**Folding quadcopter frame, 1450 mm class**

**Who and why**
- For crews who fly survey and crop-care loads, carry the aircraft in a van and repair it themselves.
- Bare airframe: they add motors, battery and electronics.

**Size and mass**
- 1450 mm between the ends of opposite arms.
- Stowed without motors: at most 950 × 950 mm, 850 mm high.
- Bare mass 4.3 kg.

**Loads**
- Take-off mass up to 52 kg. Each arm end bears 255 N upward, twice its hover load.
- Payload 25 kg under the body, with 350 mm free beneath its mounting.
- Battery up to 11 kg, 260 × 180 × 150 mm, changed without tools.
- Lands at twice its weight, shared by the landing gear. Stands on a 20° slope.

**Must fit**
- Motor clamps for 40 mm round tube.
- Propellers of 36 in (914 mm), turning 80 mm above the arm's axis.
- Payloads with four M4 bolts at 100 × 100 or 150 × 180 mm.
- Two 6 mm power leads and a signal lead from each motor to the body, left connected when stowed.

**Use**
- One person folds it without tools, motors on. Opening an arm's lock takes two deliberate actions.
- Electronics reached from above through an opening at least 180 mm across, closed in flight against dust and splashes.
- Outdoors, on grass and gravel.
- A broken arm or leg is replaced in the field with hand tools.

**Making**
- 200 a year, by a workshop for light composite and machined assemblies.
- No hardened moulds, and no dies for metal. Assembly is by hand.

**Design reasoning**

## What the loads ask

At 52 kg each rotor lifts 52 × 9.81 / 4 = 128 N in hover, so 255 N is the 2 g case. It acts 725 mm from the centre. Payload and battery then pull down with 2 × (245 + 108) = 706 N. A landing at twice the weight puts 255 N on each of four legs.

## Getting 1450 mm into a van

| Choice | Taken | Alternative and why it loses |
|---|---|---|
| Stowing | Arms fold down 90° | Fixed arms need 1,054 mm square. Arms folded sideways end 26 mm from the next hinge, with no room for a motor |
| Lock | Over-centre lever | A threaded ring must clear hinge ears 39 mm below the axis, so its bore exceeds 78 mm, and it takes several turns |
| Battery | Box under the body | Inside the body, the plates would stand over 150 mm apart instead of 58 mm |
| Structure | Flat sheet and straight tube | A moulded shell needs its own mould, and a crash damages more than one replaceable piece |

With the hinge under the arm, thrust presses the joint's upper faces together. An upward fold would set thrust against the lock.

## The arm and its hinge

The 40 mm tube follows from the motor clamps. With a 1.5 mm wall its section modulus is 1,683 mm³. At the sleeve's mouth the stress is 255 N × 313 mm / 1,683 = 47 MPa, against 600 MPa for the tube. At the key screw's hole, 336 mm from the end, it is at most 51 MPa; the hole's edge can see five times that, 255 MPa. It bends 1.1 mm at its end (E = 70 GPa).

The hinge sits 31 mm below the arm's axis and 414 mm from the tube's end, so it sees 106 N m. If the faces bear at the barrel's top, 53 mm above the pin, the pin carries 2.0 kN from thrust and 0.3 kN from the lock's preload. Its 6 mm diameter in double shear then sees 41 MPa. Bending governs: 1.15 kN at each end, 7.7 mm between the middles of ear and bush, makes 8.9 N m or 418 MPa. Hardened, the pin's steel yields above 1,000 MPa. It turns in two bronze bushes; a wave washer under one flange takes up side play and adds friction.

The fixed root is a 58 mm block between the body plates. About its screw group the moment is 255 N × 483 mm = 123 N m, or 2.05 kN in each plate. Six M4 screws per plate take 340 N each. Root and sleeve are 7075; the root needs a proof load.

## A lock that holds and tells

The lever pulls from the root while a link under it pushes the sleeve shut. Shut, the link's line passes 3.4 mm beyond the lever's pin, and the lever's noses rest on the sleeve. Passing centre takes about 0.15 mm of spring in the parts. A screw in the link sets about 800 N of preload:

- Opening force at the lever's tip: 800 N × 3.4 / 129 = 21 N.
- Closing moment: 800 N × 73 mm = 58 N m, against 11 N m from a 2.7 kg motor unit at rest.

A sprung catch hooks under a dowel on the sleeve. The hand squeezes it, then lifts: two actions, though one pull up under the catch can do both. A torsion spring keeps the lever down if preload is lost.

## Hanging the battery and payload

The box hangs from the body on corner blocks. If its two sides carry all 706 N, each of the four upper screws per side takes 88 N, or 29 MPa of bearing in 1 mm sheet. Slots cool the pack. Two latches and a strap need no tools.

The payload plate hangs from the box floor on six posts. Four collars also tie it to the legs, so it holds the two sides of the landing gear together.

## Standing wide, stowing narrow

Struts lean out 22° to a 790 mm track. Even with all the mass at arm height, the frame tips sideways at atan(395/698) = 29°. A wider track would eat into the stowed width.

A leg's 255 N has 96 N across the strut. At the collar, 414 mm up, that makes 40 N m and 91 MPa in the 25 × 1 mm tube. If the skid lands on its tip, 324 mm from the leg, it sees 190 MPa.

Pinch alone could let a strut pull out of its leg socket, so a bolt on a crush sleeve passes through both. It runs fore and aft, where sideways bending hardly stresses the tube.

## Materials and processes at 200 a year

| Pieces | Material | Process and what it asks |
|---|---|---|
| Body and payload plates 2 mm; box floor, back, door 1.5 mm; walls and box sides 1 mm | Carbon-epoxy sheet* | Routed; rounded inside corners, reliefs beside tabs |
| Arms, struts, skids | Carbon-epoxy tube* | Sawn, holes drilled in a jig |
| Roots, sleeves, levers | 7075-T6 | Milled, anodised; radii for end mills |
| Links, catches, posts, collars, sockets, tees | 6061-T6 | Milled, anodised |
| Standoffs, cover posts; corner blocks | 6061-T6 | Turned from hexagon bar; sawn and tapped |
| Pins, trunnions | Stainless 420 | Turned, hardened, ground |
| Bushes | Phosphor bronze | Turned |
| Lever springs; catch springs | Stainless 301; 304 | Coiled |
| Crush sleeves | Stainless 304 | Sawn tube, turned |
| Cover | ASA | Vacuum formed; 3° draft |
| Window sheets 0.5 mm | Polycarbonate | Cut with a knife |
| Port patches 1 mm | EPDM rubber | Die-cut |
| Pads, skid sleeves | Foam | Die-cut; cut from tube |

*The parts list names these carbon-epoxy laminate, to the specification beside it, and all figures here hold only for that. A frame in plain phenolic must not fly.

Screws, nuts, washers, clips, dowels, latches, hinges, strap, grommets and skid plugs are bought.

## Leads through a folding joint

Leads run inside the arm: 37 mm bore in the tube, 38 in the sleeve, 41 in the root. The key screw ends flush with the tube's bore. Folding parts the bore's centres by 45 mm, so each lead needs that much slack in the body. Two grommets with 18 mm bores lead down to the battery; the skin across each is cut to fit its leads.

Left open, the six floor windows, six end-wall ports and two lead slots would let dust and splashes into the body. Sheet 0.5 mm thick is glued over the windows; a floor without windows would weigh about 0.1 kg more. Rubber patches 32 mm square close the ports and slots. These are at most 22 mm long, which leaves (32 − 22) / 2 = 5 mm or more of glue all round. A lead that leaves there goes through a snug cut. The 32 reliefs beside the walls' tabs leave gaps 2.2 mm wide and 1.1 mm high; neutral silicone fills them from outside.

## Building and mending

The box floor comes first, then its back, payload plate, sides and door. The bottom plate with window sheets, roots, standoffs and leg sockets goes on top. Walls drop into grooves and slots, the top plate closes them, patches go over ports and lead slots, and silicone goes into the gaps beside the tabs. Legs, skids, arms and cover follow.

To change an arm tube, the crew draws out the leads, folds the arm so that the link swings clear of the key screw, removes that screw and slackens two pinch screws. A strut is held by one pinch screw, a collar and two bolts; its skid must come off first, so the neighbouring leg's lower bolt comes out too.

## Check against the brief

| Target | Verdict |
|---|---|
| Span 1450 mm; 40 mm clamps | Met: 2 × (319 + 18 + 388) = 1450 mm; bare tube ends, 40 mm outside |
| Stowed 950 × 950 × 850 mm | Met: 840 × 848 × 764 mm |
| Bare mass 4.3 kg | Missed: estimated 5.2 kg, to be weighed. Can the buyer accept this, plus what the changes below add? |
| 255 N per arm | Tube and pin met by calculation: 255 of 600 MPa, and 418 of over 1,000 MPa; whole joint to be tested |
| 52 kg take-off | To be tested; a full load leaves 10.8 kg for motors and electronics, less what the changes below add. Four 2.7 kg motor units would take 10.8 kg, so lighter ones must be chosen |
| Payload 25 kg | To be tested, above all the box floor's edge, where posts pull 15 mm outboard of the blocks |
| Payload bolts; 350 mm beneath | Met: both patterns; 408 mm |
| Battery size, no tools | Met: about 288 × 205 × 170 mm; the strap's slots limit the length |
| Battery 11 kg | To be tested, above all the floor's sag |
| Landing at twice weight | To be tested; tubes pass, but the tees have only 14 mm above ground |
| 20° slope | Tipping met: 29°; grip to be tested |
| 36 in propellers | Met: 111 mm between discs, 30 mm above the levers |
| Leads stay connected | To be tested; the bores allow it with 45 mm of slack, but nothing guards the leads at the open seam |
| Folding by one person; two-action lock | Two actions missed: one pull up under the catch can do both; folding with motors to be tested |
| Opening 180 mm | Met: 210 mm |
| Dust and splashes | To be tested with motors and leads fitted: cover, sheets, patches, grommet skins and silicone close the body, and the buyer's screws fill its holes for mast and board. But the cover's edge stands 0.2 mm off the top plate and needs a gasket, which isn't in the model yet. The arms' open ends lead into it too, so the motor units must close them. The electronics' heat in the closed body needs a test too |
| Outdoors, grass and gravel | Not shown: most screws and all nuts, washers and clips are blackened steel, which rusts, and wet aluminium corrodes against carbon. Before release all these fasteners must become stainless, and a sealant or glass layer must part the two; foam skids to be tested on gravel |
| Field repair | To be tested; hex keys and small spanners |
| 200 a year, no hardened moulds or metal dies | Processes suit it; assembly time to be tested |

Two weak spots can't stay. The fold's stop has no buffer, so an arm with its motor must be lowered by hand; a free fall could bend the joint. Nothing clips a folded arm in place.

## Changes needed before release

The model that follows has none of these changes yet, and each holds up its release:

- Catch: it must let go only when pressed down while the lever is lifted.
- Folded arms: each needs a padded clip that stops and holds it; the pad has to be worked out for a free fall.
- Leads: a flexible hose round them through each seam, to be tested in folding.
- Cover: a gasket under its edge.
- Corrosion: stainless fasteners, and a sealant or glass layer between aluminium and carbon.

design.py (build123d, millimetres) builds the pieces and their assembly, and ends with product, the parts list, where each made piece names the folder of its shop programs. Its other words: bodies: what moves as one, the first standing still; joins: how the copies of a body hold; joints: a tree, each at 0 in the pose drawn; after: joints that move first; holds_by: the pair that keeps a setting, or hand, or load; stops: copies that meet at the end of a range; loops: pins that close a linkage; springs: their two ends; order: each copy with the way it comes from, and how far; show: about six seconds of the product at work; along: threaded on before the wire is fixed; flexes: a piece that bends as the hinge; in_place: wound, tied or threaded where it sits; carries: the load of its use; yearly: how many are made in a year; spec: the ratings, loads, sizes and flows of such a product; tools: tool points with their payload. Part 1 of 2:

FILE: design.py
"""Folding carbon quadcopter frame, 1450 mm: a bare airframe, sold without motors, battery or electronics."""
import math

from build123d import *


CARBON = "carbon-epoxy laminate"
CARBON_SHEET = "T300 3K twill carbon-epoxy sheet, 0/90 and +-45 plies in turn, E 50 GPa, 550 MPa"
CARBON_TUBE = "roll-wrapped T700 carbon-epoxy tube, 0/90 plies under 3K twill, E 70 GPa, 600 MPa, ground outside to +0/-0.1"
ALLOY, JOINT_ALLOY = "aluminium 6061-T6", "aluminium 7075-T6"
PIN_STEEL, SPRING_STEEL, STAINLESS, BRONZE = "stainless steel 420", "stainless spring steel 301", "stainless steel 304", "phosphor bronze"
PLATE_T, SHEET_T, PANEL_T = 2, 1.5, 1  # body and payload plates; the box's floor, back and door; walls
SLOT_PLAY, RUN_PLAY, PRESS = 0.2, 0.05, 0.03
TUBE_PLAY = 0.1  # tubes keep their stock size, and their seats are bored so much over
LEAD_IN, SLIT = 0.5, 1.2
PITCH = {3: 0.5, 4: 0.7}
CLEAR = {3: 3.4, 4: 4.5}

# Arms
SPAN, ARM_Z, ARM_ANGLES = 1450, 698, (45, 135, 225, 315)
ARM_D, ARM_WALL = 40, 1.5  # the bare end takes the 40 mm tube clamp of a propulsion unit
SEAM = 319  # radius at which root and sleeve meet; x of the joint's sizes counts from here

# Body
BODY_W, BODY_GAP, EAR_W, EAR_END = 404, 58, 60, 283
WALL_AT, WALL_L = 196.5, 316
TAB_L, WALL_TABS, TAB_RELIEF = 30, (-100, 100), 1.1
PORT, PORT_AT, PLUG_PORT = (20, 10), 65, (18, 22)
LEAD_SLOT, LEAD_SLOT_AT, MAST_HOLE_AT = (22, 8), 172, 165
HATCH_W, HATCH_CORNER, HATCH_R = 210, 50, 70
STANDOFF_FLATS, STANDOFF_THREAD, END_STANDOFF = 5, 8, (188, 52)
GROMMET_HOLE, GROMMET_AT, GROMMET_D, GROMMET_BORE, GROMMET_LIP, GROMMET_SKIN = 24, 20, 30, 18, 2, 1
BOARD_HOLES = (60, 70)  # posts of the buyer's distribution board
BELLY_WINDOWS = ([(48, -30), (148, -90), (148, 90), (48, 30)], [(-36, 48), (36, 48), (100, 92), (-100, 92)],
                 [(-66, 116), (66, 116), (66, 185), (-66, 185)])  # over the battery between the diagonals, and between the legs
FLOOR_SHEET, FLOOR_SHEET_HOLE, SIDE_SHEET, SIDE_SHEET_AT, WINDOW_SHEET_T = (306, 196), (84, 84), (142, 79), 150.5, 0.5  # they lap the windows' edges by 5 or more
PATCH_W, PATCH_T = 32, 1  # one size for all ports and lead slots
DECK_Z, LID_Z = ARM_Z - BODY_GAP / 2, ARM_Z + BODY_GAP / 2
BELLY_Z, ROOF_Z = DECK_Z - PLATE_T, LID_Z + PLATE_T

# Cover
COVER_W, COVER_CORNER, COVER_H, COVER_SHEET, COVER_WALL, COVER_GAP = 238, 49, 35, 1.2, 1, 0.2
SKIRT_H, SKIRT_STEP, COVER_DRAFT, COVER_EDGE = 10.5, 4.5, 3, 2.2
ROOF_FALL, ROOF_SIDE_FALL = 0.035, 0.08
SKIRT_CORNER, COVER_SCREW_AT = 40, 134  # the skirt's corners stand out as ledges for the upright screws
COVER_POST_H = SKIRT_H - COVER_WALL

# Joint root
ROOT_L, BARREL_L, BARREL_D, ROOT_BORE, BLOCK_BORE = 80, 37, 44, 41, 52
ROOT_SCREWS_X, ROOT_SCREW_Y, ROOT_THREAD = (-43, -77, -111), 24, 7
ROOT_SKIN, ROOT_END, ROOT_FRONT, ROOT_POST_R, NECK_R = 1.2, 1.5, 4, 3.5, 5
ROOT_WINDOW, WINDOW_NOTCH, WINDOW_R = (40, 36), (26, 49), 5.2
GROOVE_X, GROOVE_W, GROOVE_DEPTH = -67.7, 3.5, 2.4  # the walls' ends stand in these
HINGE_X, HINGE_Z, EAR_R, EARS_W, EAR_GAP, HINGE_PIN_D = -8, -31, 8, 36, 26, 6
STOP_Z, EAR_BLEND = -22.5, 8  # a flat under the barrel leads the ears' pull to the block, and the folded knuckle's heel lands on it
PAD_W, PAD_Z, BRACKET_W, BRACKET_R, BRACKET_HEEL, BRACKET_SHOULDER, SPRING_GAP = 24, 23, 20, 6.5, -26, 43, 12
BLEND, SMALL_BLEND = 4.2, 3.2

# Arm sleeve
SLEEVE_D, SLEEVE_L, TUBE_SEAT, SLEEVE_BORE, SLEEVE_PAD_L = 43, 93, 18, 38, 31
KNUCKLE_R, HEEL_DROP, HEEL_W = 7, 11, 3
KEEL_TOE, KEEL_R, KEEL_BLEND = 12, 16, 8.2  # knuckle and fork run out, without a step, into flats along the barrel
FOLD = 90  # the arm's weight then keeps the heel on its stop
BUSH_D, BUSH_L, BUSH_FLANGE_D, BUSH_FLANGE_T = 8, 7, 13, 1
WAVE_WASHER, WAVE_GAP = (8.4, 16, 0.5), 0.7  # DIN 137 M8 under one bush's flange: it brakes the fold and takes up the side play
FORK_W, FORK_R, FORK_TOE = 15, 5.5, 27
PINCH_L, PINCH_W, PINCH_DROP, PINCH_Z, PINCH_X = 30, 13, 31, -26.5, (69, 87)
SLEEVE_SLOT, SLEEVE_SLOT_AT = (20, 6), (47, 11)
RIB_W, RIB_Z, KEY_X, KEY_HOLE = 6, 24.5, 70, 3.1  # a short screw in the rib keys the tube, and ends flush with its bore
SAW_D, SLEEVE_SLIT_END, SAW_DIP = 63, 66, 3
KNUCKLE_W = EAR_GAP - 2 * (BUSH_FLANGE_T + WAVE_GAP)
KEEL_L = SLEEVE_L - PINCH_L - BLEND
TUBE_L = SPAN / 2 - SEAM - TUBE_SEAT

# Toggle lock: the lever pulls, the link pushes the sleeve shut, and the knee lies past the line of the two pins
TOGGLE_Z, LINK_PIN_X, LINK_PIN_Z, KNEE_X, KNEE_Z, TOGGLE_PIN_D = 39, 19, 40, 86, 34, 5
LEVER_TAIL, LEVER_TIP, LEVER_TAIL_W, LEVER_TIP_W = 17, 129, 33, 26
LEVER_UNDER, LEVER_T, RAIL_T, RAIL_LOW, CHEEK_R, NOSE_R = 8.5, 1.5, 2.5, 4, 6.2, 3
LINK_W, LINK_EYE_R, LINK_H, LINK_WAIST, LINK_BOSS, LINK_GAP, LINK_THREAD = 8, 5, 8, 5, 16, 13, 11
TRUNNION_D, TRUNNION_FLATS, TRUNNION_FLAT_W, TRUNNION_HOLE = 8, 6, 10, 4.2
SPRING_WIRE, SPRING_D, SPRING_COILS, SPRING_PITCH, SPRING_PRELOAD = 1.2, 9.4, 7, 1.6, 44
ROOT_LEG, TAIL_LEG = 22, 17  # the spring's leg on the root is the longer, and still slants when the coil floats up on its pin
SIDE_PLAY, PIN_HEAD_T, PIN_TAIL, PIN_END_PLAY, PIN_NECK_R = 0.2, 1.2, 1.2, 0.3, 0.5
CLIPS = {6: (4, 9, 0.7), 5: (3.2, 7, 0.6)}  # DIN 6799 by pin: groove, outside, thickness
LEVER_GAP = BRACKET_W + 2 * SIDE_PLAY
LEVER_W = LEVER_GAP + 2 * RAIL_T
LEVER_ARM, LEVER_SLOPE = math.hypot(KNEE_X - HINGE_X, TOGGLE_Z - KNEE_Z), math.degrees(math.atan2(TOGGLE_Z - KNEE_Z, KNEE_X - HINGE_X))
LINK_L, LINK_SLOPE = math.hypot(KNEE_X - LINK_PIN_X, LINK_PIN_Z - KNEE_Z), math.degrees(math.atan2(LINK_PIN_Z - KNEE_Z, KNEE_X - LINK_PIN_X))
NOSE_DROP = KNEE_Z - NOSE_R - math.sqrt((SLEEVE_D / 2) ** 2 - (LEVER_GAP / 2) ** 2)

# Safety catch: it hangs on the trunnion between the lever's rails, and a spring hooks it under a dowel on the sleeve
CATCH_T, TRIGGER_L, TRIGGER_T, CATCH_TAIL = 5, 17, 2.5, (-6, -3)
DOWEL_D, DOWEL_L, DOWEL_DROP, DOWEL_BOSS_R = 3, 12, 7.8, 3
THROAT_W, THROAT_END, TOOTH_TIP, TOOTH_LAND, TOOTH_RAMP = 3.3, 0.6, -0.3, 0.4, 2.2
COIL_WIRE, COIL_D, COIL_TURNS, COIL_FREE, COIL_X, COIL_POCKET, COIL_SEAT = 0.4, 3, 11, 12, 9, (3.2, 3.5), 0.5
COIL_SEAT_D = 4.5  # the seat in the lever has room toward the knee, so that the spring's end follows the catch as it swings
COIL_SEAT_X = COIL_X - (COIL_SEAT_D - COIL_POCKET[0]) / 2
CATCH_Y = (LEVER_GAP - SIDE_PLAY - CATCH_T) / 2
COIL_FOOT = TRIGGER_T - COIL_POCKET[1]
COIL_L = LEVER_UNDER + COIL_SEAT - COIL_FOOT
CATCH_SWING = math.degrees(math.asin((LEVER_UNDER - TRIGGER_T / 2) / math.hypot(TRIGGER_L, TRIGGER_T / 2)) - math.atan2(TRIGGER_T / 2, TRIGGER_L))

# Battery box
BOX_L, BOX_W, BOX_Z, FLOOR_L, FLOOR_W = 328, 220, 490, 340, 256
VENT_W, VENT_L, VENT_PITCH, VENT_COUNT, VENT_ROWS = 11, 64, 42, 6, (46, 123)
LEAD_HOLE_D, LEAD_HOLE_Z = 17, 41
BLOCK_L, BLOCK_W, BLOCK_H, BLOCK_PITCH, BLOCK_SCREW_Z, BLOCKS_X = 18, 6, 8, 12, 5, (-127, -43, 43, 127)
BACK_X, BACK_BLOCKS_Y, BACK_WINDOW, BACK_WINDOW_AT = 155, (-45, 45), (76, 54), (52, 43)
FLOOR_WINDOW, FLOOR_WINDOWS_X, FLOOR_WINDOW_Y = (34, 84), (-101, -33, 33, 101), 50
STRAP_W, STRAP_T, STRAP_X, STRAP_SLOT, BUCKLE = 20, 1.5, 146, (20, 4), (12, 26, 3)
CUSHION, CUSHION_R, CUSHIONS_X, CUSHION_Y = (28, 60, 3), 4, (-135, 0, 135), 62
DOOR_LOW, DOOR_HIGH, DOOR_HINGE_GAP, DOOR_SLOT, DOOR_SLOT_AT = 1, 171, 4, (30, 12), (37, 145)
FITTINGS_Z, FITTING_PITCH, FITTING_IN, DOOR_HINGE_HOLE = (50, 115), 22, 7, 14
BOX_H = BELLY_Z - BOX_Z
DOOR_X = -BOX_L / 2 - SHEET_T
BLOCK_Y = BOX_W / 2 - PANEL_T - BLOCK_W / 2

# Door hinge and toggle latch, as bought
LEAF_T, LEAF_H, LEAF_W, HINGE_BARREL_D, DOOR_PIN_D, DOOR_SWING = 1, 32, 18, 4, 2, 120
LATCH_PIVOT, BAIL_PIVOT, BAIL_BOW, BAIL_BAR_Y, BAIL_WIRE, LATCH_SCREWS = (14, 6.5), (28, 3.5), (6, 10.5), 5.2, 1.6, (22, 36)
LATCH_L, LATCH_W, LATCH_H, LATCH_BASE_L, LATCH_BASE_T, LATCH_BOSS, LATCH_SWING = 57, 20, 10, 42, 2.5, 3.5, 80
KEEPER_T, KEEPER_LIP, LATCH_DRAW = 1.5, 2.5, 0.4  # shut, the bowed bail is stretched so far, and 0.3 more while it passes centre
TONGUE_X, TONGUE_T, TONGUE_W, TONGUE_BARB, TONGUE_SWING = 30, 0.4, 6, 0.7, 8  # the safety catch, in the lever's window
BAIL_BAR = (LATCH_DRAW - KEEPER_T - BAIL_WIRE / 2, BAIL_BAR_Y)

# Payload plate
TRAY_L, TRAY_W, TRAY_R, TRAY_Z = 330, 410, 35, 420
PAYLOAD_BOLTS = ((100, 100), (150, 180))  # two patterns of four M4 bolts, under the box
POSTS_X, POST_Y, POST_W, POST_T, POST_WAIST, POST_END, POST_PITCH, POST_THREAD = (-86, 0, 86), 121, 18, 6, 7, 11, 11, 8
COLLAR_H, COLLAR_ARM_W, COLLAR_ARM_T, COLLAR_SCREWS_Y, COLLAR_BACK_R, COLLAR_EAR = 10, 12, 5, (178, 197), 17.5, 9
CAP_WALL, CAP_EAR, CAP_PITCH, CAP_W, CAP_GAP, CAP_RISE = 2.5, 4.5, 39, 47, 0.5, 1.4
POST_H = BOX_Z - SHEET_T - TRAY_Z

# Landing gear
LEG_D, LEG_WALL, LEG_X, LEG_LEAN, TRACK = 25, 1, 96, 22, 790
SKID_L, FOAM_D, FOAM_L, PLUG_HEAD, PLUG_L, PLUG_BARB = 836, 58, 220, 2, 10, 0.4
FITTING_D, BOSS_W, LUG_W, LIGHTENING_D = 28, 29, 10, 23
SOCKET_L, SOCKET_SEAT, SOCKET_BOSS, SOCKET_PINCH, SOCKET_LUG = 42, 7, 14, (19, 36.5), 23
FLANGE_W, FLANGE_T, FLANGE_OUT, FLANGE_R, FLANGE_SCREW_X, FLANGE_SCREWS_Y = 50, 3, 27, 4, 20, (-10, 21.5)
SOCKET_SAW_D, SOCKET_SLIT_END, SOCKET_LUG_L, SOCKET_BOLT = 40, 32, 11, 28
TEE_L, TEE_H, TEE_SEAT, TEE_BOLT, TEE_SLIT, TEE_LUG, TEE_PINCH, TEE_FLAT, TEE_CORNER_R = 30, 55, 15.5, 43, 26, 21, (8, 17.5), 8, 11
TEE_JAW_Z = (LUG_W - FITTING_D) / 2
CRUSH_D, CRUSH_L, WASHER = 5, FITTING_D - 0.3, (3.2, 7, 0.5)  # a bolt closes the tee or the leg socket on its strut by 0.3 and then seats on this sleeve
FOAM_BORE = LEG_D - 1  # stretched over the skid
SKID_Z = FOAM_D / 2
SIN, COS = math.sin(math.radians(LEG_LEAN)), math.cos(math.radians(LEG_LEAN))
LEG_L = (BELLY_Z - SKID_Z) / COS
STRUT_L = LEG_L - SOCKET_SEAT - TEE_SEAT
COLLAR_Z = TRAY_Z - PLATE_T - COLLAR_H / 2


def leg_y(z):
    """How far a strut's axis stands out at a height."""
    return TRACK / 2 - (z - SKID_Z) * SIN / COS


def fold_at(link_turn):
    """The arm's angle when the link has turned so far on the sleeve."""
    turn = math.radians(link_turn - LINK_SLOPE)
    knee = (LINK_PIN_X + LINK_L * math.cos(turn) - HINGE_X, LINK_PIN_Z + LINK_L * math.sin(turn) - HINGE_Z)
    reach, posts = math.hypot(*knee), TOGGLE_Z - HINGE_Z
    return math.degrees(math.atan2(knee[1], knee[0]) - math.asin((reach ** 2 + posts ** 2 - LEVER_ARM ** 2) / (2 * reach * posts)))


LINK_TURN = max(k / 100 for k in range(20000) if fold_at(k / 100) <= FOLD)


def four(x, y):
    return [(sx * x, sy * y) for sx in (-1, 1) for sy in (-1, 1)]


UP, DOWN = (Align.CENTER, Align.CENTER, Align.MIN), (Align.CENTER, Align.CENTER, Align.MAX)
FACING = {"+X": Rot(0, 90, 0), "-X": Rot(0, -90, 0), "+Y": Rot(-90, 0, 0), "-Y": Rot(90, 0, 0), "+Z": Rot(0, 0, 0), "-Z": Rot(180, 0, 0)}
LEAN = Rot(LEG_LEAN, 0, 0)  # its z runs up a strut on the +y side
ARMS = [Rot(0, 0, angle) * Pos(SEAM, 0, 0) for angle in ARM_ANGLES]
ROOT_HOLES = [tuple((arm * Pos(x, y)).position)[:2] for arm in ARMS for x in ROOT_SCREWS_X for y in (-ROOT_SCREW_Y, ROOT_SCREW_Y)]
SOCKET_HOLES = [p for x in (-FLANGE_SCREW_X, FLANGE_SCREW_X) for y in FLANGE_SCREWS_Y for p in four(LEG_X + x, leg_y(BELLY_Z) + y)]
STANDOFFS = SOCKET_HOLES + four(*END_STANDOFF)
TAB_SLOTS = [Rot(0, 0, turn) * Pos(x, WALL_AT) for turn in (0, 90, 180, 270) for x in WALL_TABS]
POST_HOLES = [(x + s * POST_PITCH / 2, y) for y in (-POST_Y, POST_Y) for x in POSTS_X for s in (-1, 1)]
COLLAR_HOLES = [p for y in COLLAR_SCREWS_Y for p in four(LEG_X, y)]
FITTING_HOLES_Z = [z + s * FITTING_PITCH / 2 for z in FITTINGS_Z for s in (-1, 1)]
COVER_HOLES = four(COVER_SCREW_AT / math.sqrt(2), COVER_SCREW_AT / math.sqrt(2))
# A corner block's place: the middle of its foot, with the wall of its one screw toward +y and the plate of its two toward -z
FLOOR_BLOCKS = [Rot(0, 0, turn) * Pos(x, BLOCK_Y, BOX_Z) for turn in (0, 180) for x in BLOCKS_X]
BELLY_BLOCKS = [Rot(0, 0, turn) * Pos(x, BLOCK_Y, BELLY_Z) * Rot(0, 180, 0) for turn in (0, 180) for x in BLOCKS_X]
SILL_BLOCKS = [Pos(BACK_X + BLOCK_W / 2, y, BOX_Z) * Rot(0, 0, 90) for y in BACK_BLOCKS_Y]
HEAD_BLOCKS = [Pos(BACK_X + BLOCK_W / 2, y, BELLY_Z) * Rot(0, 0, 90) * Rot(0, 180, 0) for y in BACK_BLOCKS_Y]
JAMB_BLOCKS = [Pos(BACK_X, 0, BOX_Z + BOX_H / 2) * Rot(turn, 0, 0) * Pos(0, BLOCK_Y, 0) * Rot(0, 90, 0) for turn in (0, 180)]


def feet(blocks):
    return [block * Pos(x, 0, 0) for block in blocks for x in (-BLOCK_PITCH / 2, BLOCK_PITCH / 2)]


def plate_holes(blocks):
    return [tuple(foot.position)[:2] for foot in feet(blocks)]


def at(x, y, z, facing):
    """A place on a face that looks that way."""
    return Pos(x, y, z) * FACING[facing]


def hole(d, depth, lead_in=0):
    Cylinder(d / 2, depth, align=DOWN, mode=Mode.SUBTRACT)
    if lead_in:
        Cone(d / 2, d / 2 + lead_in, lead_in, align=DOWN, mode=Mode.SUBTRACT)


def tapped_hole(d, depth):
    """A blind thread, drilled three pitches deeper."""
    core, drilled = (d - PITCH[d]) / 2, depth + 3 * PITCH[d]
    hole(d, depth)
    hole(2 * core, drilled)
    with Locations((0, 0, -drilled)):
        Cone(0, core, core * math.tan(math.radians(20)), align=DOWN, mode=Mode.SUBTRACT)


def near(sketch, *points):
    return [sketch.sketch_local.vertices().sort_by_distance((*point, 0))[0] for point in points]


def tangent(point, centre, r, side):
    """Where a line from the point touches a circle, on its left (1) or right (-1)."""
    dx, dy = point[0] - centre[0], point[1] - centre[1]
    angle = math.atan2(dy, dx) - side * math.acos(r / math.hypot(dx, dy))
    return centre[0] + r * math.cos(angle), centre[1] + r * math.sin(angle)


def octagon(width, corner):
    with BuildSketch() as outline:
        Rectangle(width, width)
        chamfer(outline.vertices(), corner)
    return outline.sketch


def lugged_ring(d, lug_w, reach, blend):
    """A circle with a lug that reaches along y, blended in."""
    foot = math.copysign(math.sqrt(d * d - lug_w * lug_w) / 2, reach)
    with BuildSketch() as outline:
        Circle(d / 2)
        with Locations((0, reach / 2)):
            Rectangle(lug_w, abs(reach))
        fillet(near(outline, (-lug_w / 2, foot), (lug_w / 2, foot)), blend)
    return outline.sketch


# ---------------------------------------------------------------- body

def body_outline():
    """What both body plates share: the square with its four ears, the wall slots and the screw holes."""
    with BuildSketch() as outline:
        Rectangle(BODY_W, BODY_W)
        for angle in ARM_ANGLES[:2]:
            Rectangle(2 * EAR_END, EAR_W, rotation=angle)
        Rectangle(2 * EAR_END, 2 * EAR_END, rotation=45, mode=Mode.INTERSECT)
        fillet(outline.vertices(), 5)
        with Locations(*TAB_SLOTS):
            SlotCenterToCenter(TAB_L, PANEL_T + SLOT_PLAY, mode=Mode.SUBTRACT)
        with Locations(*ROOT_HOLES):
            Circle(CLEAR[4] / 2, mode=Mode.SUBTRACT)
        with Locations(*STANDOFFS):
            Circle(CLEAR[3] / 2, mode=Mode.SUBTRACT)
    return outline.sketch


def slot_mouths(plate):
    """The edges of the wall slots in a body plate's inner face."""
    rims = plate.faces().sort_by(Axis.Z)[-1].inner_wires()
    return [edge for slot in TAB_SLOTS for edge in rims.sort_by_distance(slot.position)[0].edges()]


def make_top_plate():
    """Drawn with its inner face up."""
    with BuildPart() as plate:
        with BuildSketch():
            add(body_outline())
            with BuildSketch(mode=Mode.SUBTRACT) as hatch:
                add(octagon(HATCH_W, HATCH_CORNER))
                fillet(hatch.vertices(), HATCH_R)
            with Locations((-LEAD_SLOT_AT, 0), (LEAD_SLOT_AT, 0)):
                SlotOverall(*LEAD_SLOT, mode=Mode.SUBTRACT)
            with Locations((0, -MAST_HOLE_AT), (0, MAST_HOLE_AT), *COVER_HOLES):
                Circle(CLEAR[3] / 2, mode=Mode.SUBTRACT)
        extrude(amount=PLATE_T)
        chamfer(slot_mouths(plate), LEAD_IN)
    return plate.part


def make_bottom_plate():
    with BuildPart() as plate:
        with BuildSketch():
            add(body_outline())
            with Locations((0, -GROMMET_AT), (0, GROMMET_AT)):
                Circle(GROMMET_HOLE / 2, mode=Mode.SUBTRACT)
            with BuildSketch(mode=Mode.SUBTRACT) as windows:
                for corners in BELLY_WINDOWS:
                    with Locations(Rot(0, 0, 0), Rot(0, 0, 180)):
                        Polygon(*corners, align=None)
                fillet(windows.vertices(), 6)
            with Locations(*plate_holes(BELLY_BLOCKS + HEAD_BLOCKS), *four(BOARD_HOLES[0] / 2, BOARD_HOLES[1] / 2)):
                Circle(CLEAR[3] / 2, mode=Mode.SUBTRACT)
        extrude(amount=PLATE_T)
        chamfer(slot_mouths(plate), LEAD_IN)
    return plate.part


def make_floor_sheet():
    """It closes the bottom plate's four inner windows, and leaves the grommets free."""
    with BuildPart() as sheet:
        with BuildSketch():
            RectangleRounded(*FLOOR_SHEET, 8)
            RectangleRounded(*FLOOR_SHEET_HOLE, 8, mode=Mode.SUBTRACT)
        extrude(amount=WINDOW_SHEET_T)
    return sheet.part


def make_side_sheet():
    """It closes a window between the legs."""
    with BuildPart() as sheet:
        with BuildSketch():
            RectangleRounded(*SIDE_SHEET, 6)
        extrude(amount=WINDOW_SHEET_T)
    return sheet.part


def make_port_patch():
    """Rubber, so that a lead can leave through a snug cut."""
    with BuildPart() as patch:
        with BuildSketch():
            RectangleRounded(PATCH_W, PATCH_W, 4)
        extrude(amount=PATCH_T)
    return patch.part


def wall_outline():
    """A wall about its middle, with chamfered tabs above and below and a relief at each tab's root."""
    with BuildSketch() as outline:
        Rectangle(WALL_L, BODY_GAP)
        with Locations(*[(x, 0) for x in WALL_TABS]):
            Rectangle(TAB_L, BODY_GAP + 2 * PLATE_T)
            with GridLocations(TAB_L + 2 * TAB_RELIEF, BODY_GAP, 2, 2):
                Circle(TAB_RELIEF, mode=Mode.SUBTRACT)
        rows = outline.vertices().group_by(Axis.Y)
        chamfer(rows[0] + rows[-1], LEAD_IN)
    return outline.sketch


def make_side_wall():
    with BuildPart() as wall:
        extrude(wall_outline(), PANEL_T)
    return wall.part


def make_end_wall():
    with BuildPart() as wall:
        with BuildSketch():
            add(wall_outline())
            RectangleRounded(*PLUG_PORT, 1.6, mode=Mode.SUBTRACT)
            with Locations((-PORT_AT, 0), (PORT_AT, 0)):
                RectangleRounded(*PORT, 1.6, mode=Mode.SUBTRACT)
        extrude(amount=PANEL_T)
    return wall.part


def hexagon_bar(length):
    """A length of hexagon bar, with the corners turned off at both ends."""
    r = STANDOFF_FLATS / 2 - 0.1
    with BuildPart() as bar:
        with BuildSketch():
            RegularPolygon(STANDOFF_FLATS / 2, 6, major_radius=False)
        extrude(amount=length)
        with BuildSketch(Plane.XZ):
            Polygon((0, 0), (r, 0), (r + 1, 1), (r + 1, length - 1), (r, length), (0, length), align=None)
        revolve(axis=Axis.Z, mode=Mode.INTERSECT)
    return bar.part


def make_standoff():
    with BuildPart() as pillar:
        add(hexagon_bar(BODY_GAP))
        with Locations(at(0, 0, 0, "-Z"), at(0, 0, BODY_GAP, "+Z")):
            tapped_hole(3, STANDOFF_THREAD)
    return pillar.part


def make_cover_post():
    with BuildPart() as pillar:
        add(hexagon_bar(COVER_POST_H))
        with Locations((0, 0, COVER_POST_H)):
            hole(3, COVER_POST_H)
    return pillar.part


def cover_body(inset, below=0):
    """The cover's solid form, an inset inside its skin: a skirt, a step, leaning walls and a roof of three facets."""
    slope = math.tan(math.radians(COVER_DRAFT))

    def plan(step, corner=COVER_CORNER):
        return octagon(COVER_W - 2 * step, corner - step * (2 - math.sqrt(2))).moved(Pos(0, 0, -below))

    with BuildPart() as dome:
        extrude(plan(inset + SKIRT_STEP - below * slope), COVER_H + below, taper=COVER_DRAFT)
        for normal in ((ROOF_FALL, ROOF_FALL, 1), (ROOF_FALL, -ROOF_SIDE_FALL, 1), (-ROOF_SIDE_FALL, ROOF_FALL, 1)):
            split(bisect_by=Plane((0, 0, COVER_H - inset), z_dir=normal), keep=Keep.BOTTOM)
        fillet([e for e in dome.edges() if e.bounding_box().size.Z > SKIRT_H], 5 - inset)
        fillet([e for e in dome.edges() if e.bounding_box().min.Z > SKIRT_H and min(math.hypot(v.X, v.Y) for v in e.vertices()) > COVER_W / 4], COVER_EDGE - inset)
    with BuildPart() as skirt:
        extrude(plan(inset - below * slope, SKIRT_CORNER), SKIRT_H - inset + below, taper=COVER_DRAFT)
        fillet([e for e in skirt.edges() if e.bounding_box().size.Z > 1], 5 + SKIRT_STEP - inset)
        fillet(skirt.edges().group_by(Axis.Z)[-1], COVER_EDGE - inset)
        add(dome.part)
    return skirt.part


def make_cover():
    with BuildPart() as cover:
        add(cover_body(0))
        add(cover_body(COVER_WALL, 1), mode=Mode.SUBTRACT)
        split(bisect_by=Plane.XY.offset(COVER_GAP), keep=Keep.TOP)
        with Locations(*[(x, y, SKIRT_H) for x, y in COVER_HOLES]):
            hole(CLEAR[3], COVER_WALL)
    return cover.part


# ---------------------------------------------------------------- folding joint

def make_joint_root():
    """The fixed half: a hollow block between the plates, and a barrel with the hinge's ears below and the lever's bracket above."""
    back, half, r = -BARREL_L - ROOT_L, BODY_GAP / 2, BARREL_D / 2
    screws = [(x, y) for x in ROOT_SCREWS_X for y in (-ROOT_SCREW_Y, ROOT_SCREW_Y)]
    pivot, ears_back = (HINGE_X, TOGGLE_Z), HINGE_X - EAR_R
    with BuildPart() as root:
        with Locations((back + ROOT_L / 2, 0, 0)):
            Box(ROOT_L, BODY_GAP, BODY_GAP)
        with BuildSketch(Plane.YZ):
            add([lugged_ring(BARREL_D, PAD_W, PAD_Z, NECK_R + 1), lugged_ring(BARREL_D, EARS_W, STOP_Z, NECK_R + 1)])
        extrude(amount=-BARREL_L)
        fillet(root.faces().filter_by(Plane.YZ).sort_by(Axis.X)[1].inner_wires()[0].edges(), NECK_R)
        with BuildSketch(Plane.XZ) as ears:
            Polygon((0, STOP_Z + 1), (NECK_R - BARREL_L, STOP_Z + 1), (NECK_R - BARREL_L, STOP_Z), (ears_back, STOP_Z), (ears_back, HINGE_Z), (0, HINGE_Z), align=None)
            fillet(near(ears, (ears_back, STOP_Z)), EAR_BLEND)
            with Locations((HINGE_X, HINGE_Z)):
                Circle(EAR_R)
        extrude(amount=EARS_W / 2, both=True)
        with Locations((0, 0, STOP_Z)):
            Box(2 * (BARREL_L - NECK_R), EAR_GAP, r, align=DOWN, mode=Mode.SUBTRACT)
        with BuildSketch(Plane.XY) as pocket:
            front, middle, rear = ROOT_SCREWS_X
            for start, end, y in ((back + ROOT_END, -BARREL_L - ROOT_FRONT, ROOT_SCREW_Y - ROOT_POST_R),
                                  (rear + ROOT_POST_R, middle - ROOT_POST_R, half - ROOT_SKIN),
                                  (middle + ROOT_POST_R, front - ROOT_POST_R, half - ROOT_SKIN - GROOVE_DEPTH),
                                  (GROOVE_X, front - ROOT_POST_R, half - ROOT_SKIN)):
                with Locations(((start + end) / 2, 0)):
                    RectangleRounded(end - start, 2 * y, BLEND)
        extrude(amount=half, both=True, mode=Mode.SUBTRACT)
        with Locations(*[(GROOVE_X - GROOVE_W / 2, y, 0) for y in (-half, half)]):
            Box(GROOVE_W, 2 * GROOVE_DEPTH, BODY_GAP, mode=Mode.SUBTRACT)
        with BuildSketch(Plane.XZ) as bracket:
            heel, shoulder, toe = (BRACKET_HEEL, PAD_Z), (0, BRACKET_SHOULDER), NECK_R - BARREL_L + 1
            Polygon((toe, PAD_Z), (toe, r), (0, r), shoulder, tangent(shoulder, pivot, BRACKET_R, -1), tangent(heel, pivot, BRACKET_R, 1), heel, align=None)
            with Locations(pivot):
                Circle(BRACKET_R)
            fillet(near(bracket, heel), NECK_R)
        extrude(amount=BRACKET_W / 2, both=True)
        with Locations((0, 0, PAD_Z)):
            Box(-2 * toe, SPRING_GAP, BARREL_D, align=UP, mode=Mode.SUBTRACT)
        with Locations(at(0, 0, 0, "+X")):
            hole(ROOT_BORE, BARREL_L + ROOT_L, 0.3)
        with Locations(at(back, 0, 0, "-X")):
            hole(BLOCK_BORE, GROOVE_X - back)
        with BuildSketch(Plane.XZ):
            with Locations((sum(ROOT_SCREWS_X[1:]) / 2, 0)):
                RectangleRounded(*ROOT_WINDOW, WINDOW_R)
                RectangleRounded(*WINDOW_NOTCH, WINDOW_R)
        extrude(amount=half, both=True, mode=Mode.SUBTRACT)
        with Locations(*[at(x, y, half, "+Z") for x, y in screws], *[at(x, y, -half, "-Z") for x, y in screws]):
            tapped_hole(4, ROOT_THREAD)
        with Locations(at(HINGE_X, EARS_W / 2, HINGE_Z, "+Y")):
            hole(HINGE_PIN_D, EARS_W, LEAD_IN)
        with Locations(at(HINGE_X, BRACKET_W / 2, TOGGLE_Z, "+Y")):
            hole(TOGGLE_PIN_D, BRACKET_W, 0.3)
    return root.part


def make_arm_sleeve():
    """The moving half: a slit socket for the tube, with the hinge's knuckle and its heel below, and the link's fork and the catch's rib above."""
    r, hinge, pin, dowel = SLEEVE_D / 2, (HINGE_X, HINGE_Z), (LINK_PIN_X, LINK_PIN_Z), (KNEE_X, KNEE_Z - DOWEL_DROP)
    heel_x, heel_z, high = HINGE_X + HINGE_Z - STOP_Z, HINGE_Z - HEEL_DROP, HINGE_Z + KNUCKLE_R
    lug_x, sole, toe, shoulder, fork_toe = SLEEVE_L - PINCH_L, (heel_x + HEEL_W, heel_z), (KEEL_TOE, -r), (0, BRACKET_SHOULDER), (FORK_TOE, r)
    ramp, foot, crown = (lug_x - 1, r), (KNEE_X - 3 * DOWEL_BOSS_R, RIB_Z), (SLEEVE_L, RIB_Z)
    keel = lugged_ring(SLEEVE_D, KNUCKLE_W, -SLEEVE_D, KEEL_BLEND)
    with BuildPart() as sleeve:
        with BuildSketch(Plane.YZ.offset(SLEEVE_PAD_L)) as fork:
            add([keel, lugged_ring(SLEEVE_D, PAD_W, PAD_Z, BLEND)])
            Rectangle(FORK_W, LINK_PIN_Z + FORK_R + 1, align=(Align.CENTER, Align.MIN))
            fillet(near(fork, (-FORK_W / 2, PAD_Z), (FORK_W / 2, PAD_Z)), SMALL_BLEND)
            with Locations((0, PAD_Z)):
                RectangleRounded(LINK_W + SIDE_PLAY, SLEEVE_D, SMALL_BLEND, align=(Align.CENTER, Align.MIN), mode=Mode.SUBTRACT)
        extrude(amount=heel_x - SLEEVE_PAD_L)
        with BuildSketch(Plane.YZ.offset(SLEEVE_PAD_L)):
            add([keel, lugged_ring(SLEEVE_D, RIB_W, KNEE_Z, KEEL_BLEND)])
        extrude(amount=KEEL_L - SLEEVE_PAD_L)
        with BuildSketch(Plane.YZ.offset(KEEL_L)):
            add([lugged_ring(SLEEVE_D, PINCH_W, -PINCH_DROP, SMALL_BLEND), lugged_ring(SLEEVE_D, RIB_W, KNEE_Z, SMALL_BLEND)])
        extrude(amount=SLEEVE_L - KEEL_L)
        with BuildSketch(Plane.XZ) as outline:
            Polygon((0, high), (heel_x, high), (heel_x, heel_z), sole, tangent(sole, hinge, KNUCKLE_R, -1), tangent(toe, hinge, KNUCKLE_R, 1), toe,
                    (lug_x, -r), (lug_x, -PINCH_DROP), (SLEEVE_L, -PINCH_DROP), crown, tangent(crown, dowel, DOWEL_BOSS_R, -1), tangent(foot, dowel, DOWEL_BOSS_R, 1), foot,
                    (lug_x + 2, RIB_Z), ramp, fork_toe, tangent(fork_toe, pin, FORK_R, -1), tangent(shoulder, pin, FORK_R, 1), shoulder, align=None)
            fillet(near(outline, (heel_x, high)), KNUCKLE_R)
            fillet(near(outline, toe), KEEL_R)
            fillet(near(outline, (lug_x, -r), foot, ramp, fork_toe), BLEND)
            for centre, radius in ((hinge, KNUCKLE_R), (pin, FORK_R), (dowel, DOWEL_BOSS_R)):
                with Locations(centre):
                    Circle(radius)
        extrude(amount=SLEEVE_D, both=True, mode=Mode.INTERSECT)
        with Locations(at(SLEEVE_L, 0, 0, "+X")):
            hole(ARM_D + TUBE_PLAY, SLEEVE_L - TUBE_SEAT, LEAD_IN)
        with Locations(at(0, 0, 0, "-X")):
            hole(SLEEVE_BORE, TUBE_SEAT, LEAD_IN)
        with BuildSketch(Plane.XZ):
            with Locations(((SLEEVE_SLIT_END + 2 * SLEEVE_L) / 2, SAW_DIP - (ARM_D + SAW_D) / 2)):
                SlotCenterToCenter(2 * SLEEVE_L - SLEEVE_SLIT_END, SAW_D)
        extrude(amount=SLIT / 2, both=True, mode=Mode.SUBTRACT)
        with Locations(*[at(x, PINCH_W / 2, PINCH_Z, "+Y") for x in PINCH_X]):
            hole(CLEAR[4], PINCH_W / 2)
            hole(4, PINCH_W)
        with BuildSketch(Plane.XZ):
            with Locations(*[(SLEEVE_SLOT_AT[0], s * SLEEVE_SLOT_AT[1]) for s in (-1, 1)]):
                SlotOverall(*SLEEVE_SLOT)
        extrude(amount=r, both=True, mode=Mode.SUBTRACT)
        with Locations((KEY_X, 0, RIB_Z)):
            hole(3, r)
        with Locations(at(HINGE_X, KNUCKLE_W / 2, HINGE_Z, "+Y")):
            hole(BUSH_D, KNUCKLE_W, 0.3)
        with Locations(at(LINK_PIN_X, FORK_W / 2, LINK_PIN_Z, "+Y")):
            hole(TOGGLE_PIN_D, FORK_W, LEAD_IN)
        with Locations(at(dowel[0], RIB_W / 2, dowel[1], "+Y")):
            hole(DOWEL_D, RIB_W, 0.3)
    return sleeve.part


def tube(d, wall, length):
    with BuildPart() as stock:
        with BuildSketch():
            Circle(d / 2)
            Circle(d / 2 - wall, mode=Mode.SUBTRACT)
        extrude(amount=length)
    return stock.part


def make_arm_tube():
    with BuildPart() as arm:
        add(tube(ARM_D, ARM_WALL, TUBE_L))
        with Locations(at(-ARM_D / 2, 0, KEY_X - TUBE_SEAT, "-X")):
            hole(KEY_HOLE, ARM_D / 2)
    return arm.part


def make_lock_lever():
    """A flat blade on two rails; the noses under the knee rest on the sleeve, past centre."""
    nose = (LEVER_ARM, -NOSE_DROP)
    with BuildPart() as lever:
        with BuildSketch(Plane.XZ) as rail:
            tail, root = (-CHEEK_R - 4, LEVER_UNDER), (2 * CHEEK_R + 4, RAIL_LOW)
            back, front = (LEVER_ARM - CHEEK_R - 3, RAIL_LOW), (LEVER_ARM + CHEEK_R + 4, LEVER_UNDER)
            Polygon(tail, tangent(tail, (0, 0), CHEEK_R, -1), tangent(root, (0, 0), CHEEK_R, 1), root, back, tangent(back, nose, NOSE_R, -1), tangent(front, nose, NOSE_R, 1), front, align=None)
            with Locations((2 - LEVER_TAIL, LEVER_UNDER)):
                Rectangle(LEVER_TAIL + LEVER_ARM + 3 * CHEEK_R, LEVER_T, align=Align.MIN)
            Circle(CHEEK_R)
            with Locations(nose):
                Circle(NOSE_R)
            fillet(near(rail, tail, root, back, front), BLEND)
        extrude(amount=LEVER_W / 2, both=True)
        Box(2 * LEVER_TIP, LEVER_GAP, LEVER_TIP, mode=Mode.SUBTRACT)
        with BuildSketch(Plane.XY.offset(LEVER_UNDER)) as blade:
            Polygon((-LEVER_TAIL, -LEVER_TAIL_W / 2), (LEVER_TIP, -LEVER_TIP_W / 2), (LEVER_TIP, LEVER_TIP_W / 2), (-LEVER_TAIL, LEVER_TAIL_W / 2), align=None)
            fillet(blade.vertices(), 2)
        extrude(amount=LEVER_T)
        with Locations(at(0, LEVER_W / 2, 0, "+Y")):
            hole(TOGGLE_PIN_D, LEVER_W, LEAD_IN)
        with Locations(at(LEVER_ARM, LEVER_W / 2, 0, "+Y")):
            hole(TRUNNION_D, LEVER_W, 0.3)
        with Locations(at(LEVER_ARM + COIL_SEAT_X, CATCH_Y, LEVER_UNDER, "-Z")):
            hole(COIL_SEAT_D, COIL_SEAT)
    return lever.part


def make_safety_catch():
    """About the trunnion: a tail that rests on the lever's blade, a trigger under its tip, and a hook with a ramp that clicks past the dowel."""
    tooth = -DOWEL_DROP - THROAT_W / 2
    low, tail = tooth - TOOTH_LAND - TOOTH_RAMP, [(x, LEVER_UNDER) for x in CATCH_TAIL]
    with BuildPart() as catch:
        with BuildSketch(Plane.XZ) as outline:
            neck, crook = (CHEEK_R + 1, TRIGGER_T), (COIL_X + 4, 0)
            Polygon(tail[1], tail[0], tangent(tail[0], (0, 0), CHEEK_R, -1), (TOOTH_TIP, 0), (TOOTH_TIP, tooth - TOOTH_LAND), (TOOTH_TIP + TOOTH_RAMP, low), (CHEEK_R - 1, low),
                    crook, (TRIGGER_L, 0), (TRIGGER_L, TRIGGER_T), neck, tangent(neck, (0, 0), CHEEK_R, -1), tangent(tail[1], (0, 0), CHEEK_R, 1), align=None)
            fillet(near(outline, crook), SMALL_BLEND)
            fillet(near(outline, neck), THROAT_W / 2)
            Circle(CHEEK_R)
            with Locations((TRIGGER_L, TRIGGER_T / 2)):
                Circle(TRIGGER_T / 2)
            with Locations((THROAT_END - CHEEK_R / 2, -DOWEL_DROP)):
                SlotCenterToCenter(CHEEK_R, THROAT_W, mode=Mode.SUBTRACT)
        extrude(amount=CATCH_T / 2, both=True)
        with Locations(at(0, CATCH_T / 2, 0, "+Y")):
            hole(TRUNNION_D, CATCH_T, 0.3)
        with Locations((COIL_X, 0, TRIGGER_T)):
            hole(*COIL_POCKET)
    return catch.part


def make_catch_spring():
    return tube(COIL_D, COIL_WIRE, COIL_L)


def make_toggle_link():
    """The strut of the toggle; the screw in its end is set half a turn past touching, for about 800 N of preload."""
    end, top, waist = LINK_L - LINK_GAP, LINK_H / 2, LINK_H / 2 - LINK_WAIST
    with BuildPart() as link:
        with BuildSketch(Plane.XZ) as outline:
            knees = [(2 * LINK_EYE_R, waist), (end - LINK_BOSS - LINK_H, waist), (2 * LINK_EYE_R, top)]
            Polygon(tangent(knees[0], (0, 0), LINK_EYE_R, 1), knees[0], knees[1], (end - LINK_BOSS, -top), (end, -top), (end, top),
                    knees[2], tangent(knees[2], (0, 0), LINK_EYE_R, -1), align=None)
            Circle(LINK_EYE_R)
            fillet(near(outline, *knees), BLEND)
        extrude(amount=LINK_W / 2, both=True)
        with Locations(at(0, LINK_W / 2, 0, "+Y")):
            hole(TOGGLE_PIN_D, LINK_W, 0.3)
        with Locations(at(end, 0, 0, "+X")):
            tapped_hole(4, LINK_THREAD)
    return link.part


def make_trunnion():
    """The preload screw turns in it, between its head and a nut that is threadlocked just free."""
    with BuildPart() as trunnion:
        Cylinder((TRUNNION_D - RUN_PLAY) / 2, LEVER_W)
        chamfer(trunnion.edges().filter_by(GeomType.CIRCLE), LEAD_IN)
        with Locations(at(TRUNNION_FLATS / 2, 0, 0, "+X"), at(-TRUNNION_FLATS / 2, 0, 0, "-X")):
            Box(TRUNNION_FLAT_W, TRUNNION_D, TRUNNION_D, align=UP, mode=Mode.SUBTRACT)
            hole(TRUNNION_HOLE, TRUNNION_FLATS / 2)
    return trunnion.part


def pin_sizes(d, grip):
    """A headed pin's head diameter, the two flanks of its clip groove, and its length."""
    groove = grip + PIN_END_PLAY
    return CLIPS[d][1], groove, groove + CLIPS[d][2] + 0.05, groove + CLIPS[d][2] + 0.05 + PIN_TAIL


def headed_pin(d, grip):
    head, groove_from, groove_to, length = pin_sizes(d, grip)
    with BuildPart() as pin:
        Cylinder((d - RUN_PLAY) / 2, length, align=UP)
        Cylinder(head / 2, PIN_HEAD_T, align=DOWN)
        chamfer([pin.edges().sort_by(Axis.Z)[k] for k in (0, -1)], 0.3)
        fillet(pin.edges().filter_by(GeomType.CIRCLE).filter_by_position(Axis.Z, 0, 0).sort_by(SortBy.RADIUS)[0], PIN_NECK_R)
        with BuildSketch(Plane.XY.offset(groove_from)):
            Circle(d)
            Circle(CLIPS[d][0] / 2, mode=Mode.SUBTRACT)
        extrude(amount=groove_to - groove_from, mode=Mode.SUBTRACT)
    return pin.part


def make_hinge_pin():
    return headed_pin(HINGE_PIN_D, EARS_W)


def make_lever_pin():
    return headed_pin(TOGGLE_PIN_D, LEVER_W)


def make_link_pin():
    return headed_pin(TOGGLE_PIN_D, FORK_W)


def flanged_bush(d, flange_t):
    with BuildPart() as bush:
        Cylinder(d / 2, BUSH_L, align=UP)
        Cylinder(BUSH_FLANGE_D / 2, flange_t, align=DOWN)
        chamfer([bush.edges().sort_by(Axis.Z)[k] for k in (0, -1)], LEAD_IN)
        with Locations(at(0, 0, -flange_t, "-Z")):
            hole(HINGE_PIN_D, BUSH_L + flange_t, 0.3)
    return bush.part


def make_hinge_bush():
    return flanged_bush(BUSH_D + PRESS, BUSH_FLANGE_T + WAVE_GAP)


def make_friction_bush():
    """It slides in the knuckle, so that the wave washer presses both bushes' flanges on the ears."""
    return flanged_bush(BUSH_D - RUN_PLAY, BUSH_FLANGE_T)


def spring_leg(length, reach):
    """The angle round the coil at which a leg leaves it, if its tip is to bear that far from the pin."""
    r = SPRING_D / 2
    return math.degrees(math.asin((reach - SPRING_WIRE / 2) / math.hypot(r, length)) - math.atan2(r, length))


SPRING_UPPER, SPRING_LOWER = spring_leg(TAIL_LEG, LEVER_UNDER) + LEVER_SLOPE, spring_leg(ROOT_LEG, TOGGLE_Z - PAD_Z)
SPRING_WIND = 360 * SPRING_COILS - 180 - SPRING_UPPER - SPRING_LOWER


def spring_path():
    """From the leg on the root, round the coil, to the leg under the lever's tail."""
    height = SPRING_PITCH * SPRING_WIND / 360
    coil = Edge.make_helix(SPRING_PITCH, height, SPRING_D / 2).moved(Pos(0, 0, -height / 2) * Rot(0, 0, 270 + SPRING_LOWER))
    first, last = (Vector(tuple(coil % end)[:2]).normalized() * length for end, length in ((0, ROOT_LEG), (1, TAIL_LEG)))
    return [Edge.make_line(coil @ 0 - first, coil @ 0), coil, Edge.make_line(coil @ 1, coil @ 1 + last)]


def make_lever_spring():
    with BuildPart() as spring:
        path = Wire(spring_path())
        with BuildSketch(Plane(path @ 0, z_dir=path % 0)):
            Circle(SPRING_WIRE / 2)
        sweep(path=path)
    return spring.part


# ---------------------------------------------------------------- battery box

def make_box_side():
    vents = [((k - (VENT_COUNT - 1) / 2) * VENT_PITCH, z) for k in range(VENT_COUNT) for z in VENT_ROWS]
    with BuildPart() as side:
        with BuildSketch():
            Rectangle(BOX_L, BOX_H, align=(Align.CENTER, Align.MIN))
            with Locations(*vents):
                SlotOverall(VENT_L, VENT_W, rotation=90, mode=Mode.SUBTRACT)
            with Locations((1.5 * VENT_PITCH, LEAD_HOLE_Z)):
                Circle(LEAD_HOLE_D / 2, mode=Mode.SUBTRACT)
            with Locations(*[(x, z) for x in BLOCKS_X for z in (BLOCK_SCREW_Z, BOX_H - BLOCK_SCREW_Z)], *[(FITTING_IN - BOX_L / 2, z) for z in FITTING_HOLES_Z],
                           (BACK_X + BLOCK_SCREW_Z, BOX_H / 2)):
                Circle(CLEAR[3] / 2, mode=Mode.SUBTRACT)
        extrude(amount=PANEL_T)
    return side.part


def make_box_back():
    """The battery's end stop, about its middle. It is screwed to blocks behind it on all four edges."""
    with BuildPart() as back:
        with BuildSketch():
            Rectangle(BOX_W - 2 * PANEL_T - SLOT_PLAY, BOX_H - SLOT_PLAY)
            with Locations(*four(*BACK_WINDOW_AT)):
                RectangleRounded(*BACK_WINDOW, 8, mode=Mode.SUBTRACT)
            with Locations(*four(BACK_BLOCKS_Y[1], BOX_H / 2 - BLOCK_SCREW_Z), *four(BLOCK_Y, BLOCK_PITCH / 2)):
                Circle(CLEAR[3] / 2, mode=Mode.SUBTRACT)
        extrude(amount=SHEET_T)
    return back.part


def make_box_floor():
    with BuildPart() as floor:
        with BuildSketch():
            RectangleRounded(FLOOR_L, FLOOR_W, 3)
            with Locations(*[(x, y) for x in FLOOR_WINDOWS_X for y in (-FLOOR_WINDOW_Y, FLOOR_WINDOW_Y)]):
                RectangleRounded(*FLOOR_WINDOW, 8, mode=Mode.SUBTRACT)
            with Locations((-STRAP_X, 0), (STRAP_X, 0)):
                SlotCenterToCenter(*STRAP_SLOT, rotation=90, mode=Mode.SUBTRACT)
            with Locations(*plate_holes(FLOOR_BLOCKS + SILL_BLOCKS), *POST_HOLES):
                Circle(CLEAR[3] / 2, mode=Mode.SUBTRACT)
        extrude(amount=SHEET_T)
    return floor.part


def make_box_door():
    """Drawn from inside: x runs from the latches' edge to the hinges'."""
    with BuildPart() as door:
        with BuildSketch():
            with Locations((-BOX_W / 2, DOOR_LOW)):
                RectangleRounded(BOX_W - DOOR_HINGE_GAP, DOOR_HIGH - DOOR_LOW, 1.5, align=Align.MIN)
            with Locations((-DOOR_SLOT_AT[0], DOOR_SLOT_AT[1]), DOOR_SLOT_AT):
                RectangleRounded(*DOOR_SLOT, 2, mode=Mode.SUBTRACT)
            with Locations(*[(BOX_W / 2 - DOOR_HINGE_HOLE, z) for z in FITTING_HOLES_Z], *[(u - BOX_W / 2, z) for z in FITTINGS_Z for u in LATCH_SCREWS]):
                Circle(CLEAR[3] / 2, mode=Mode.SUBTRACT)
        extrude(amount=SHEET_T)
    return door.part


def make_corner_block():
    """Two screws through its foot place and square it; the third takes the wall."""
    with BuildPart() as block:
        Box(BLOCK_L, BLOCK_W, BLOCK_H, align=UP)
        with Locations(at(0, BLOCK_W / 2, BLOCK_SCREW_Z, "+Y"), *feet([Pos(0, 0, BLOCK_H)])):
            hole(3, BLOCK_H)
    return block.part


def make_battery_pad():
    with BuildPart() as pad:
        with BuildSketch():
            RectangleRounded(*CUSHION[:2], CUSHION_R)
        extrude(amount=CUSHION[2])
    return pad.part

# ---------------------------------------------------------------- payload plate

def make_payload_plate():
    with BuildPart() as plate:
        with BuildSketch():
            RectangleRounded(TRAY_L, TRAY_W, TRAY_R)
            with Locations(*POST_HOLES, *COLLAR_HOLES):
                Circle(CLEAR[3] / 2, mode=Mode.SUBTRACT)
            with Locations(*[p for x, y in PAYLOAD_BOLTS for p in four(x / 2, y / 2)]):
                Circle(CLEAR[4] / 2, mode=Mode.SUBTRACT)
        extrude(amount=PLATE_T)
    return plate.part


def make_post():
    with BuildPart() as post:
        with BuildSketch(Plane.XZ):
            Rectangle(POST_W, POST_H)
            with Locations((-(POST_WAIST + POST_W) / 2, 0), ((POST_WAIST + POST_W) / 2, 0)):
                RectangleRounded(POST_W, POST_H - 2 * POST_END, 6, mode=Mode.SUBTRACT)
        extrude(amount=POST_T / 2, both=True)
        with Locations(*[at(x, 0, s * POST_H / 2, way) for x in (-POST_PITCH / 2, POST_PITCH / 2) for s, way in ((1, "+Z"), (-1, "-Z"))]):
            tapped_hole(3, POST_THREAD)
    return post.part


def make_collar_bracket():
    """Carries the payload plate; its end is half a clamp, leaning with the strut."""
    screws = [y - leg_y(COLLAR_Z) for y in COLLAR_SCREWS_Y]
    with BuildPart() as bracket:
        with BuildSketch() as plan:
            add(lugged_ring(2 * COLLAR_BACK_R, COLLAR_ARM_W, screws[0], BLEND))
            with Locations((0, screws[0])):
                Circle(COLLAR_ARM_W / 2)
            Rectangle(CAP_W, 2 * COLLAR_EAR)
            ear = math.sqrt(COLLAR_BACK_R ** 2 - COLLAR_EAR ** 2)
            fillet(near(plan, (-ear, -COLLAR_EAR), (ear, -COLLAR_EAR)), BLEND)
        extrude(amount=COLLAR_H / 2, both=True)
        with Locations((0, -COLLAR_BACK_R - BLEND, COLLAR_H / 2 - COLLAR_ARM_T)):
            Box(CAP_W, TRAY_W, COLLAR_H, align=(Align.CENTER, Align.MAX, Align.MAX), mode=Mode.SUBTRACT)
        with Locations(LEAN):
            Cylinder(LEG_D / 2, 4 * COLLAR_H, mode=Mode.SUBTRACT)
            with Locations((0, -CAP_GAP, 0)):
                Box(2 * CAP_W, CAP_W, CAP_W, align=(Align.CENTER, Align.MIN, Align.CENTER), mode=Mode.SUBTRACT)
            with Locations(*[at(x, 0, CAP_RISE, "+Y") for x in (-CAP_PITCH / 2, CAP_PITCH / 2)]):
                hole(3, COLLAR_EAR + 3)
        with Locations(*[at(0, y, COLLAR_H / 2, "+Z") for y in screws]):
            hole(3, COLLAR_H)
    return bracket.part


def make_collar_cap():
    r = LEG_D / 2 + CAP_WALL
    with BuildPart() as cap:
        with BuildSketch() as outline:
            Circle(r)
            Rectangle(CAP_W, 2 * (CAP_GAP + CAP_EAR))
            ear = (math.sqrt(r * r - (CAP_GAP + CAP_EAR) ** 2), CAP_GAP + CAP_EAR)
            fillet(near(outline, ear, (-ear[0], ear[1])), 2.2)
            Circle(LEG_D / 2, mode=Mode.SUBTRACT)
            with Locations((0, CAP_GAP)):
                Rectangle(2 * CAP_W, CAP_W, align=(Align.CENTER, Align.MAX), mode=Mode.SUBTRACT)
        extrude(amount=COLLAR_H / 2, both=True)
        with Locations(*[at(x, CAP_GAP + CAP_EAR, 0, "+Y") for x in (-CAP_PITCH / 2, CAP_PITCH / 2)]):
            hole(CLEAR[3], CAP_EAR)
    return cap.part


# ---------------------------------------------------------------- landing gear

def make_leg_socket():
    """A flange under the body, and a slit barrel that leans out from it, with two flats for the strut's bolt."""
    leaning = Plane(LEAN)
    with BuildPart() as socket:
        with BuildSketch():
            with Locations((0, FLANGE_OUT)):
                RectangleRounded(FLANGE_W, 2 * FLANGE_OUT, FLANGE_R, align=(Align.CENTER, Align.MAX))
        extrude(amount=-FLANGE_T)
        with Locations((0, FLANGE_OUT, 0)):
            Box(BOSS_W, 2 * FLANGE_OUT, SOCKET_L, align=(Align.CENTER, Align.MAX, Align.MAX))
        split(bisect_by=leaning.offset(-SOCKET_BOSS), keep=Keep.TOP)
        split(bisect_by=Plane(leaning.from_local_coords((0, -BOSS_W / 2, 0)), z_dir=leaning.y_dir), keep=Keep.TOP)
        half, flat = FITTING_D / 2, TEE_FLAT / 2
        with BuildSketch(leaning.offset(-SOCKET_BOSS)):
            add(lugged_ring(FITTING_D, LUG_W, SOCKET_LUG, BLEND))
            with PolarLocations(0, 2):
                Polygon((0, 0), tangent((half, -flat), (0, 0), half, 1), (half, -flat), (half, flat), tangent((half, flat), (0, 0), half, -1), align=None)
        extrude(amount=SOCKET_BOSS - SOCKET_L)
        with Locations(LEAN):
            with Locations(at(0, 0, -SOCKET_L, "-Z")):
                hole(LEG_D + TUBE_PLAY, SOCKET_L - SOCKET_SEAT, LEAD_IN)
                hole(LIGHTENING_D, 2 * SOCKET_L)
            with Locations(at(half, 0, -SOCKET_BOLT, "+X")):
                hole(CRUSH_D + TUBE_PLAY, FITTING_D)
            with Locations(at(LUG_W / 2, SOCKET_PINCH[0], -SOCKET_PINCH[1], "+X")):
                hole(CLEAR[3], LUG_W / 2)
                hole(3, LUG_W)
        with BuildSketch(Plane(LEAN * Rot(0, 90, 0))):
            with Locations((SOCKET_BOSS, BOSS_W / 2)):
                RectangleRounded(SOCKET_L - SOCKET_LUG_L - SOCKET_BOSS, SOCKET_LUG, BLEND, align=Align.MIN)
        extrude(amount=BOSS_W / 2, both=True, mode=Mode.SUBTRACT)
        with BuildSketch(Plane(LEAN * Rot(0, 90, 0))):
            with Locations((SOCKET_SLIT_END + SOCKET_L / 2, (LEG_D + SOCKET_SAW_D) / 2 - SAW_DIP)):
                SlotCenterToCenter(SOCKET_L, SOCKET_SAW_D)
        extrude(amount=SLIT / 2, both=True, mode=Mode.SUBTRACT)
        with Locations(*[(x, y) for x in (-FLANGE_SCREW_X, FLANGE_SCREW_X) for y in FLANGE_SCREWS_Y]):
            hole(CLEAR[3], FLANGE_T)
    return socket.part


def make_strut():
    with BuildPart() as strut:
        add(tube(LEG_D, LEG_WALL, STRUT_L))
        with Locations(at(0, LEG_D / 2, TEE_BOLT - TEE_SEAT, "+Y"), at(LEG_D / 2, 0, STRUT_L + SOCKET_SEAT - SOCKET_BOLT, "+X")):
            hole(CRUSH_D + TUBE_PLAY, LEG_D)
    return strut.part


def make_crush_sleeve():
    with BuildPart() as sleeve:
        add(tube(CRUSH_D, (CRUSH_D - CLEAR[3]) / 2, CRUSH_L))
        chamfer(sleeve.edges().filter_by(GeomType.CIRCLE).group_by(SortBy.RADIUS)[-1], 0.3)
    return sleeve.part


def make_skid():
    return tube(LEG_D, LEG_WALL, SKID_L)
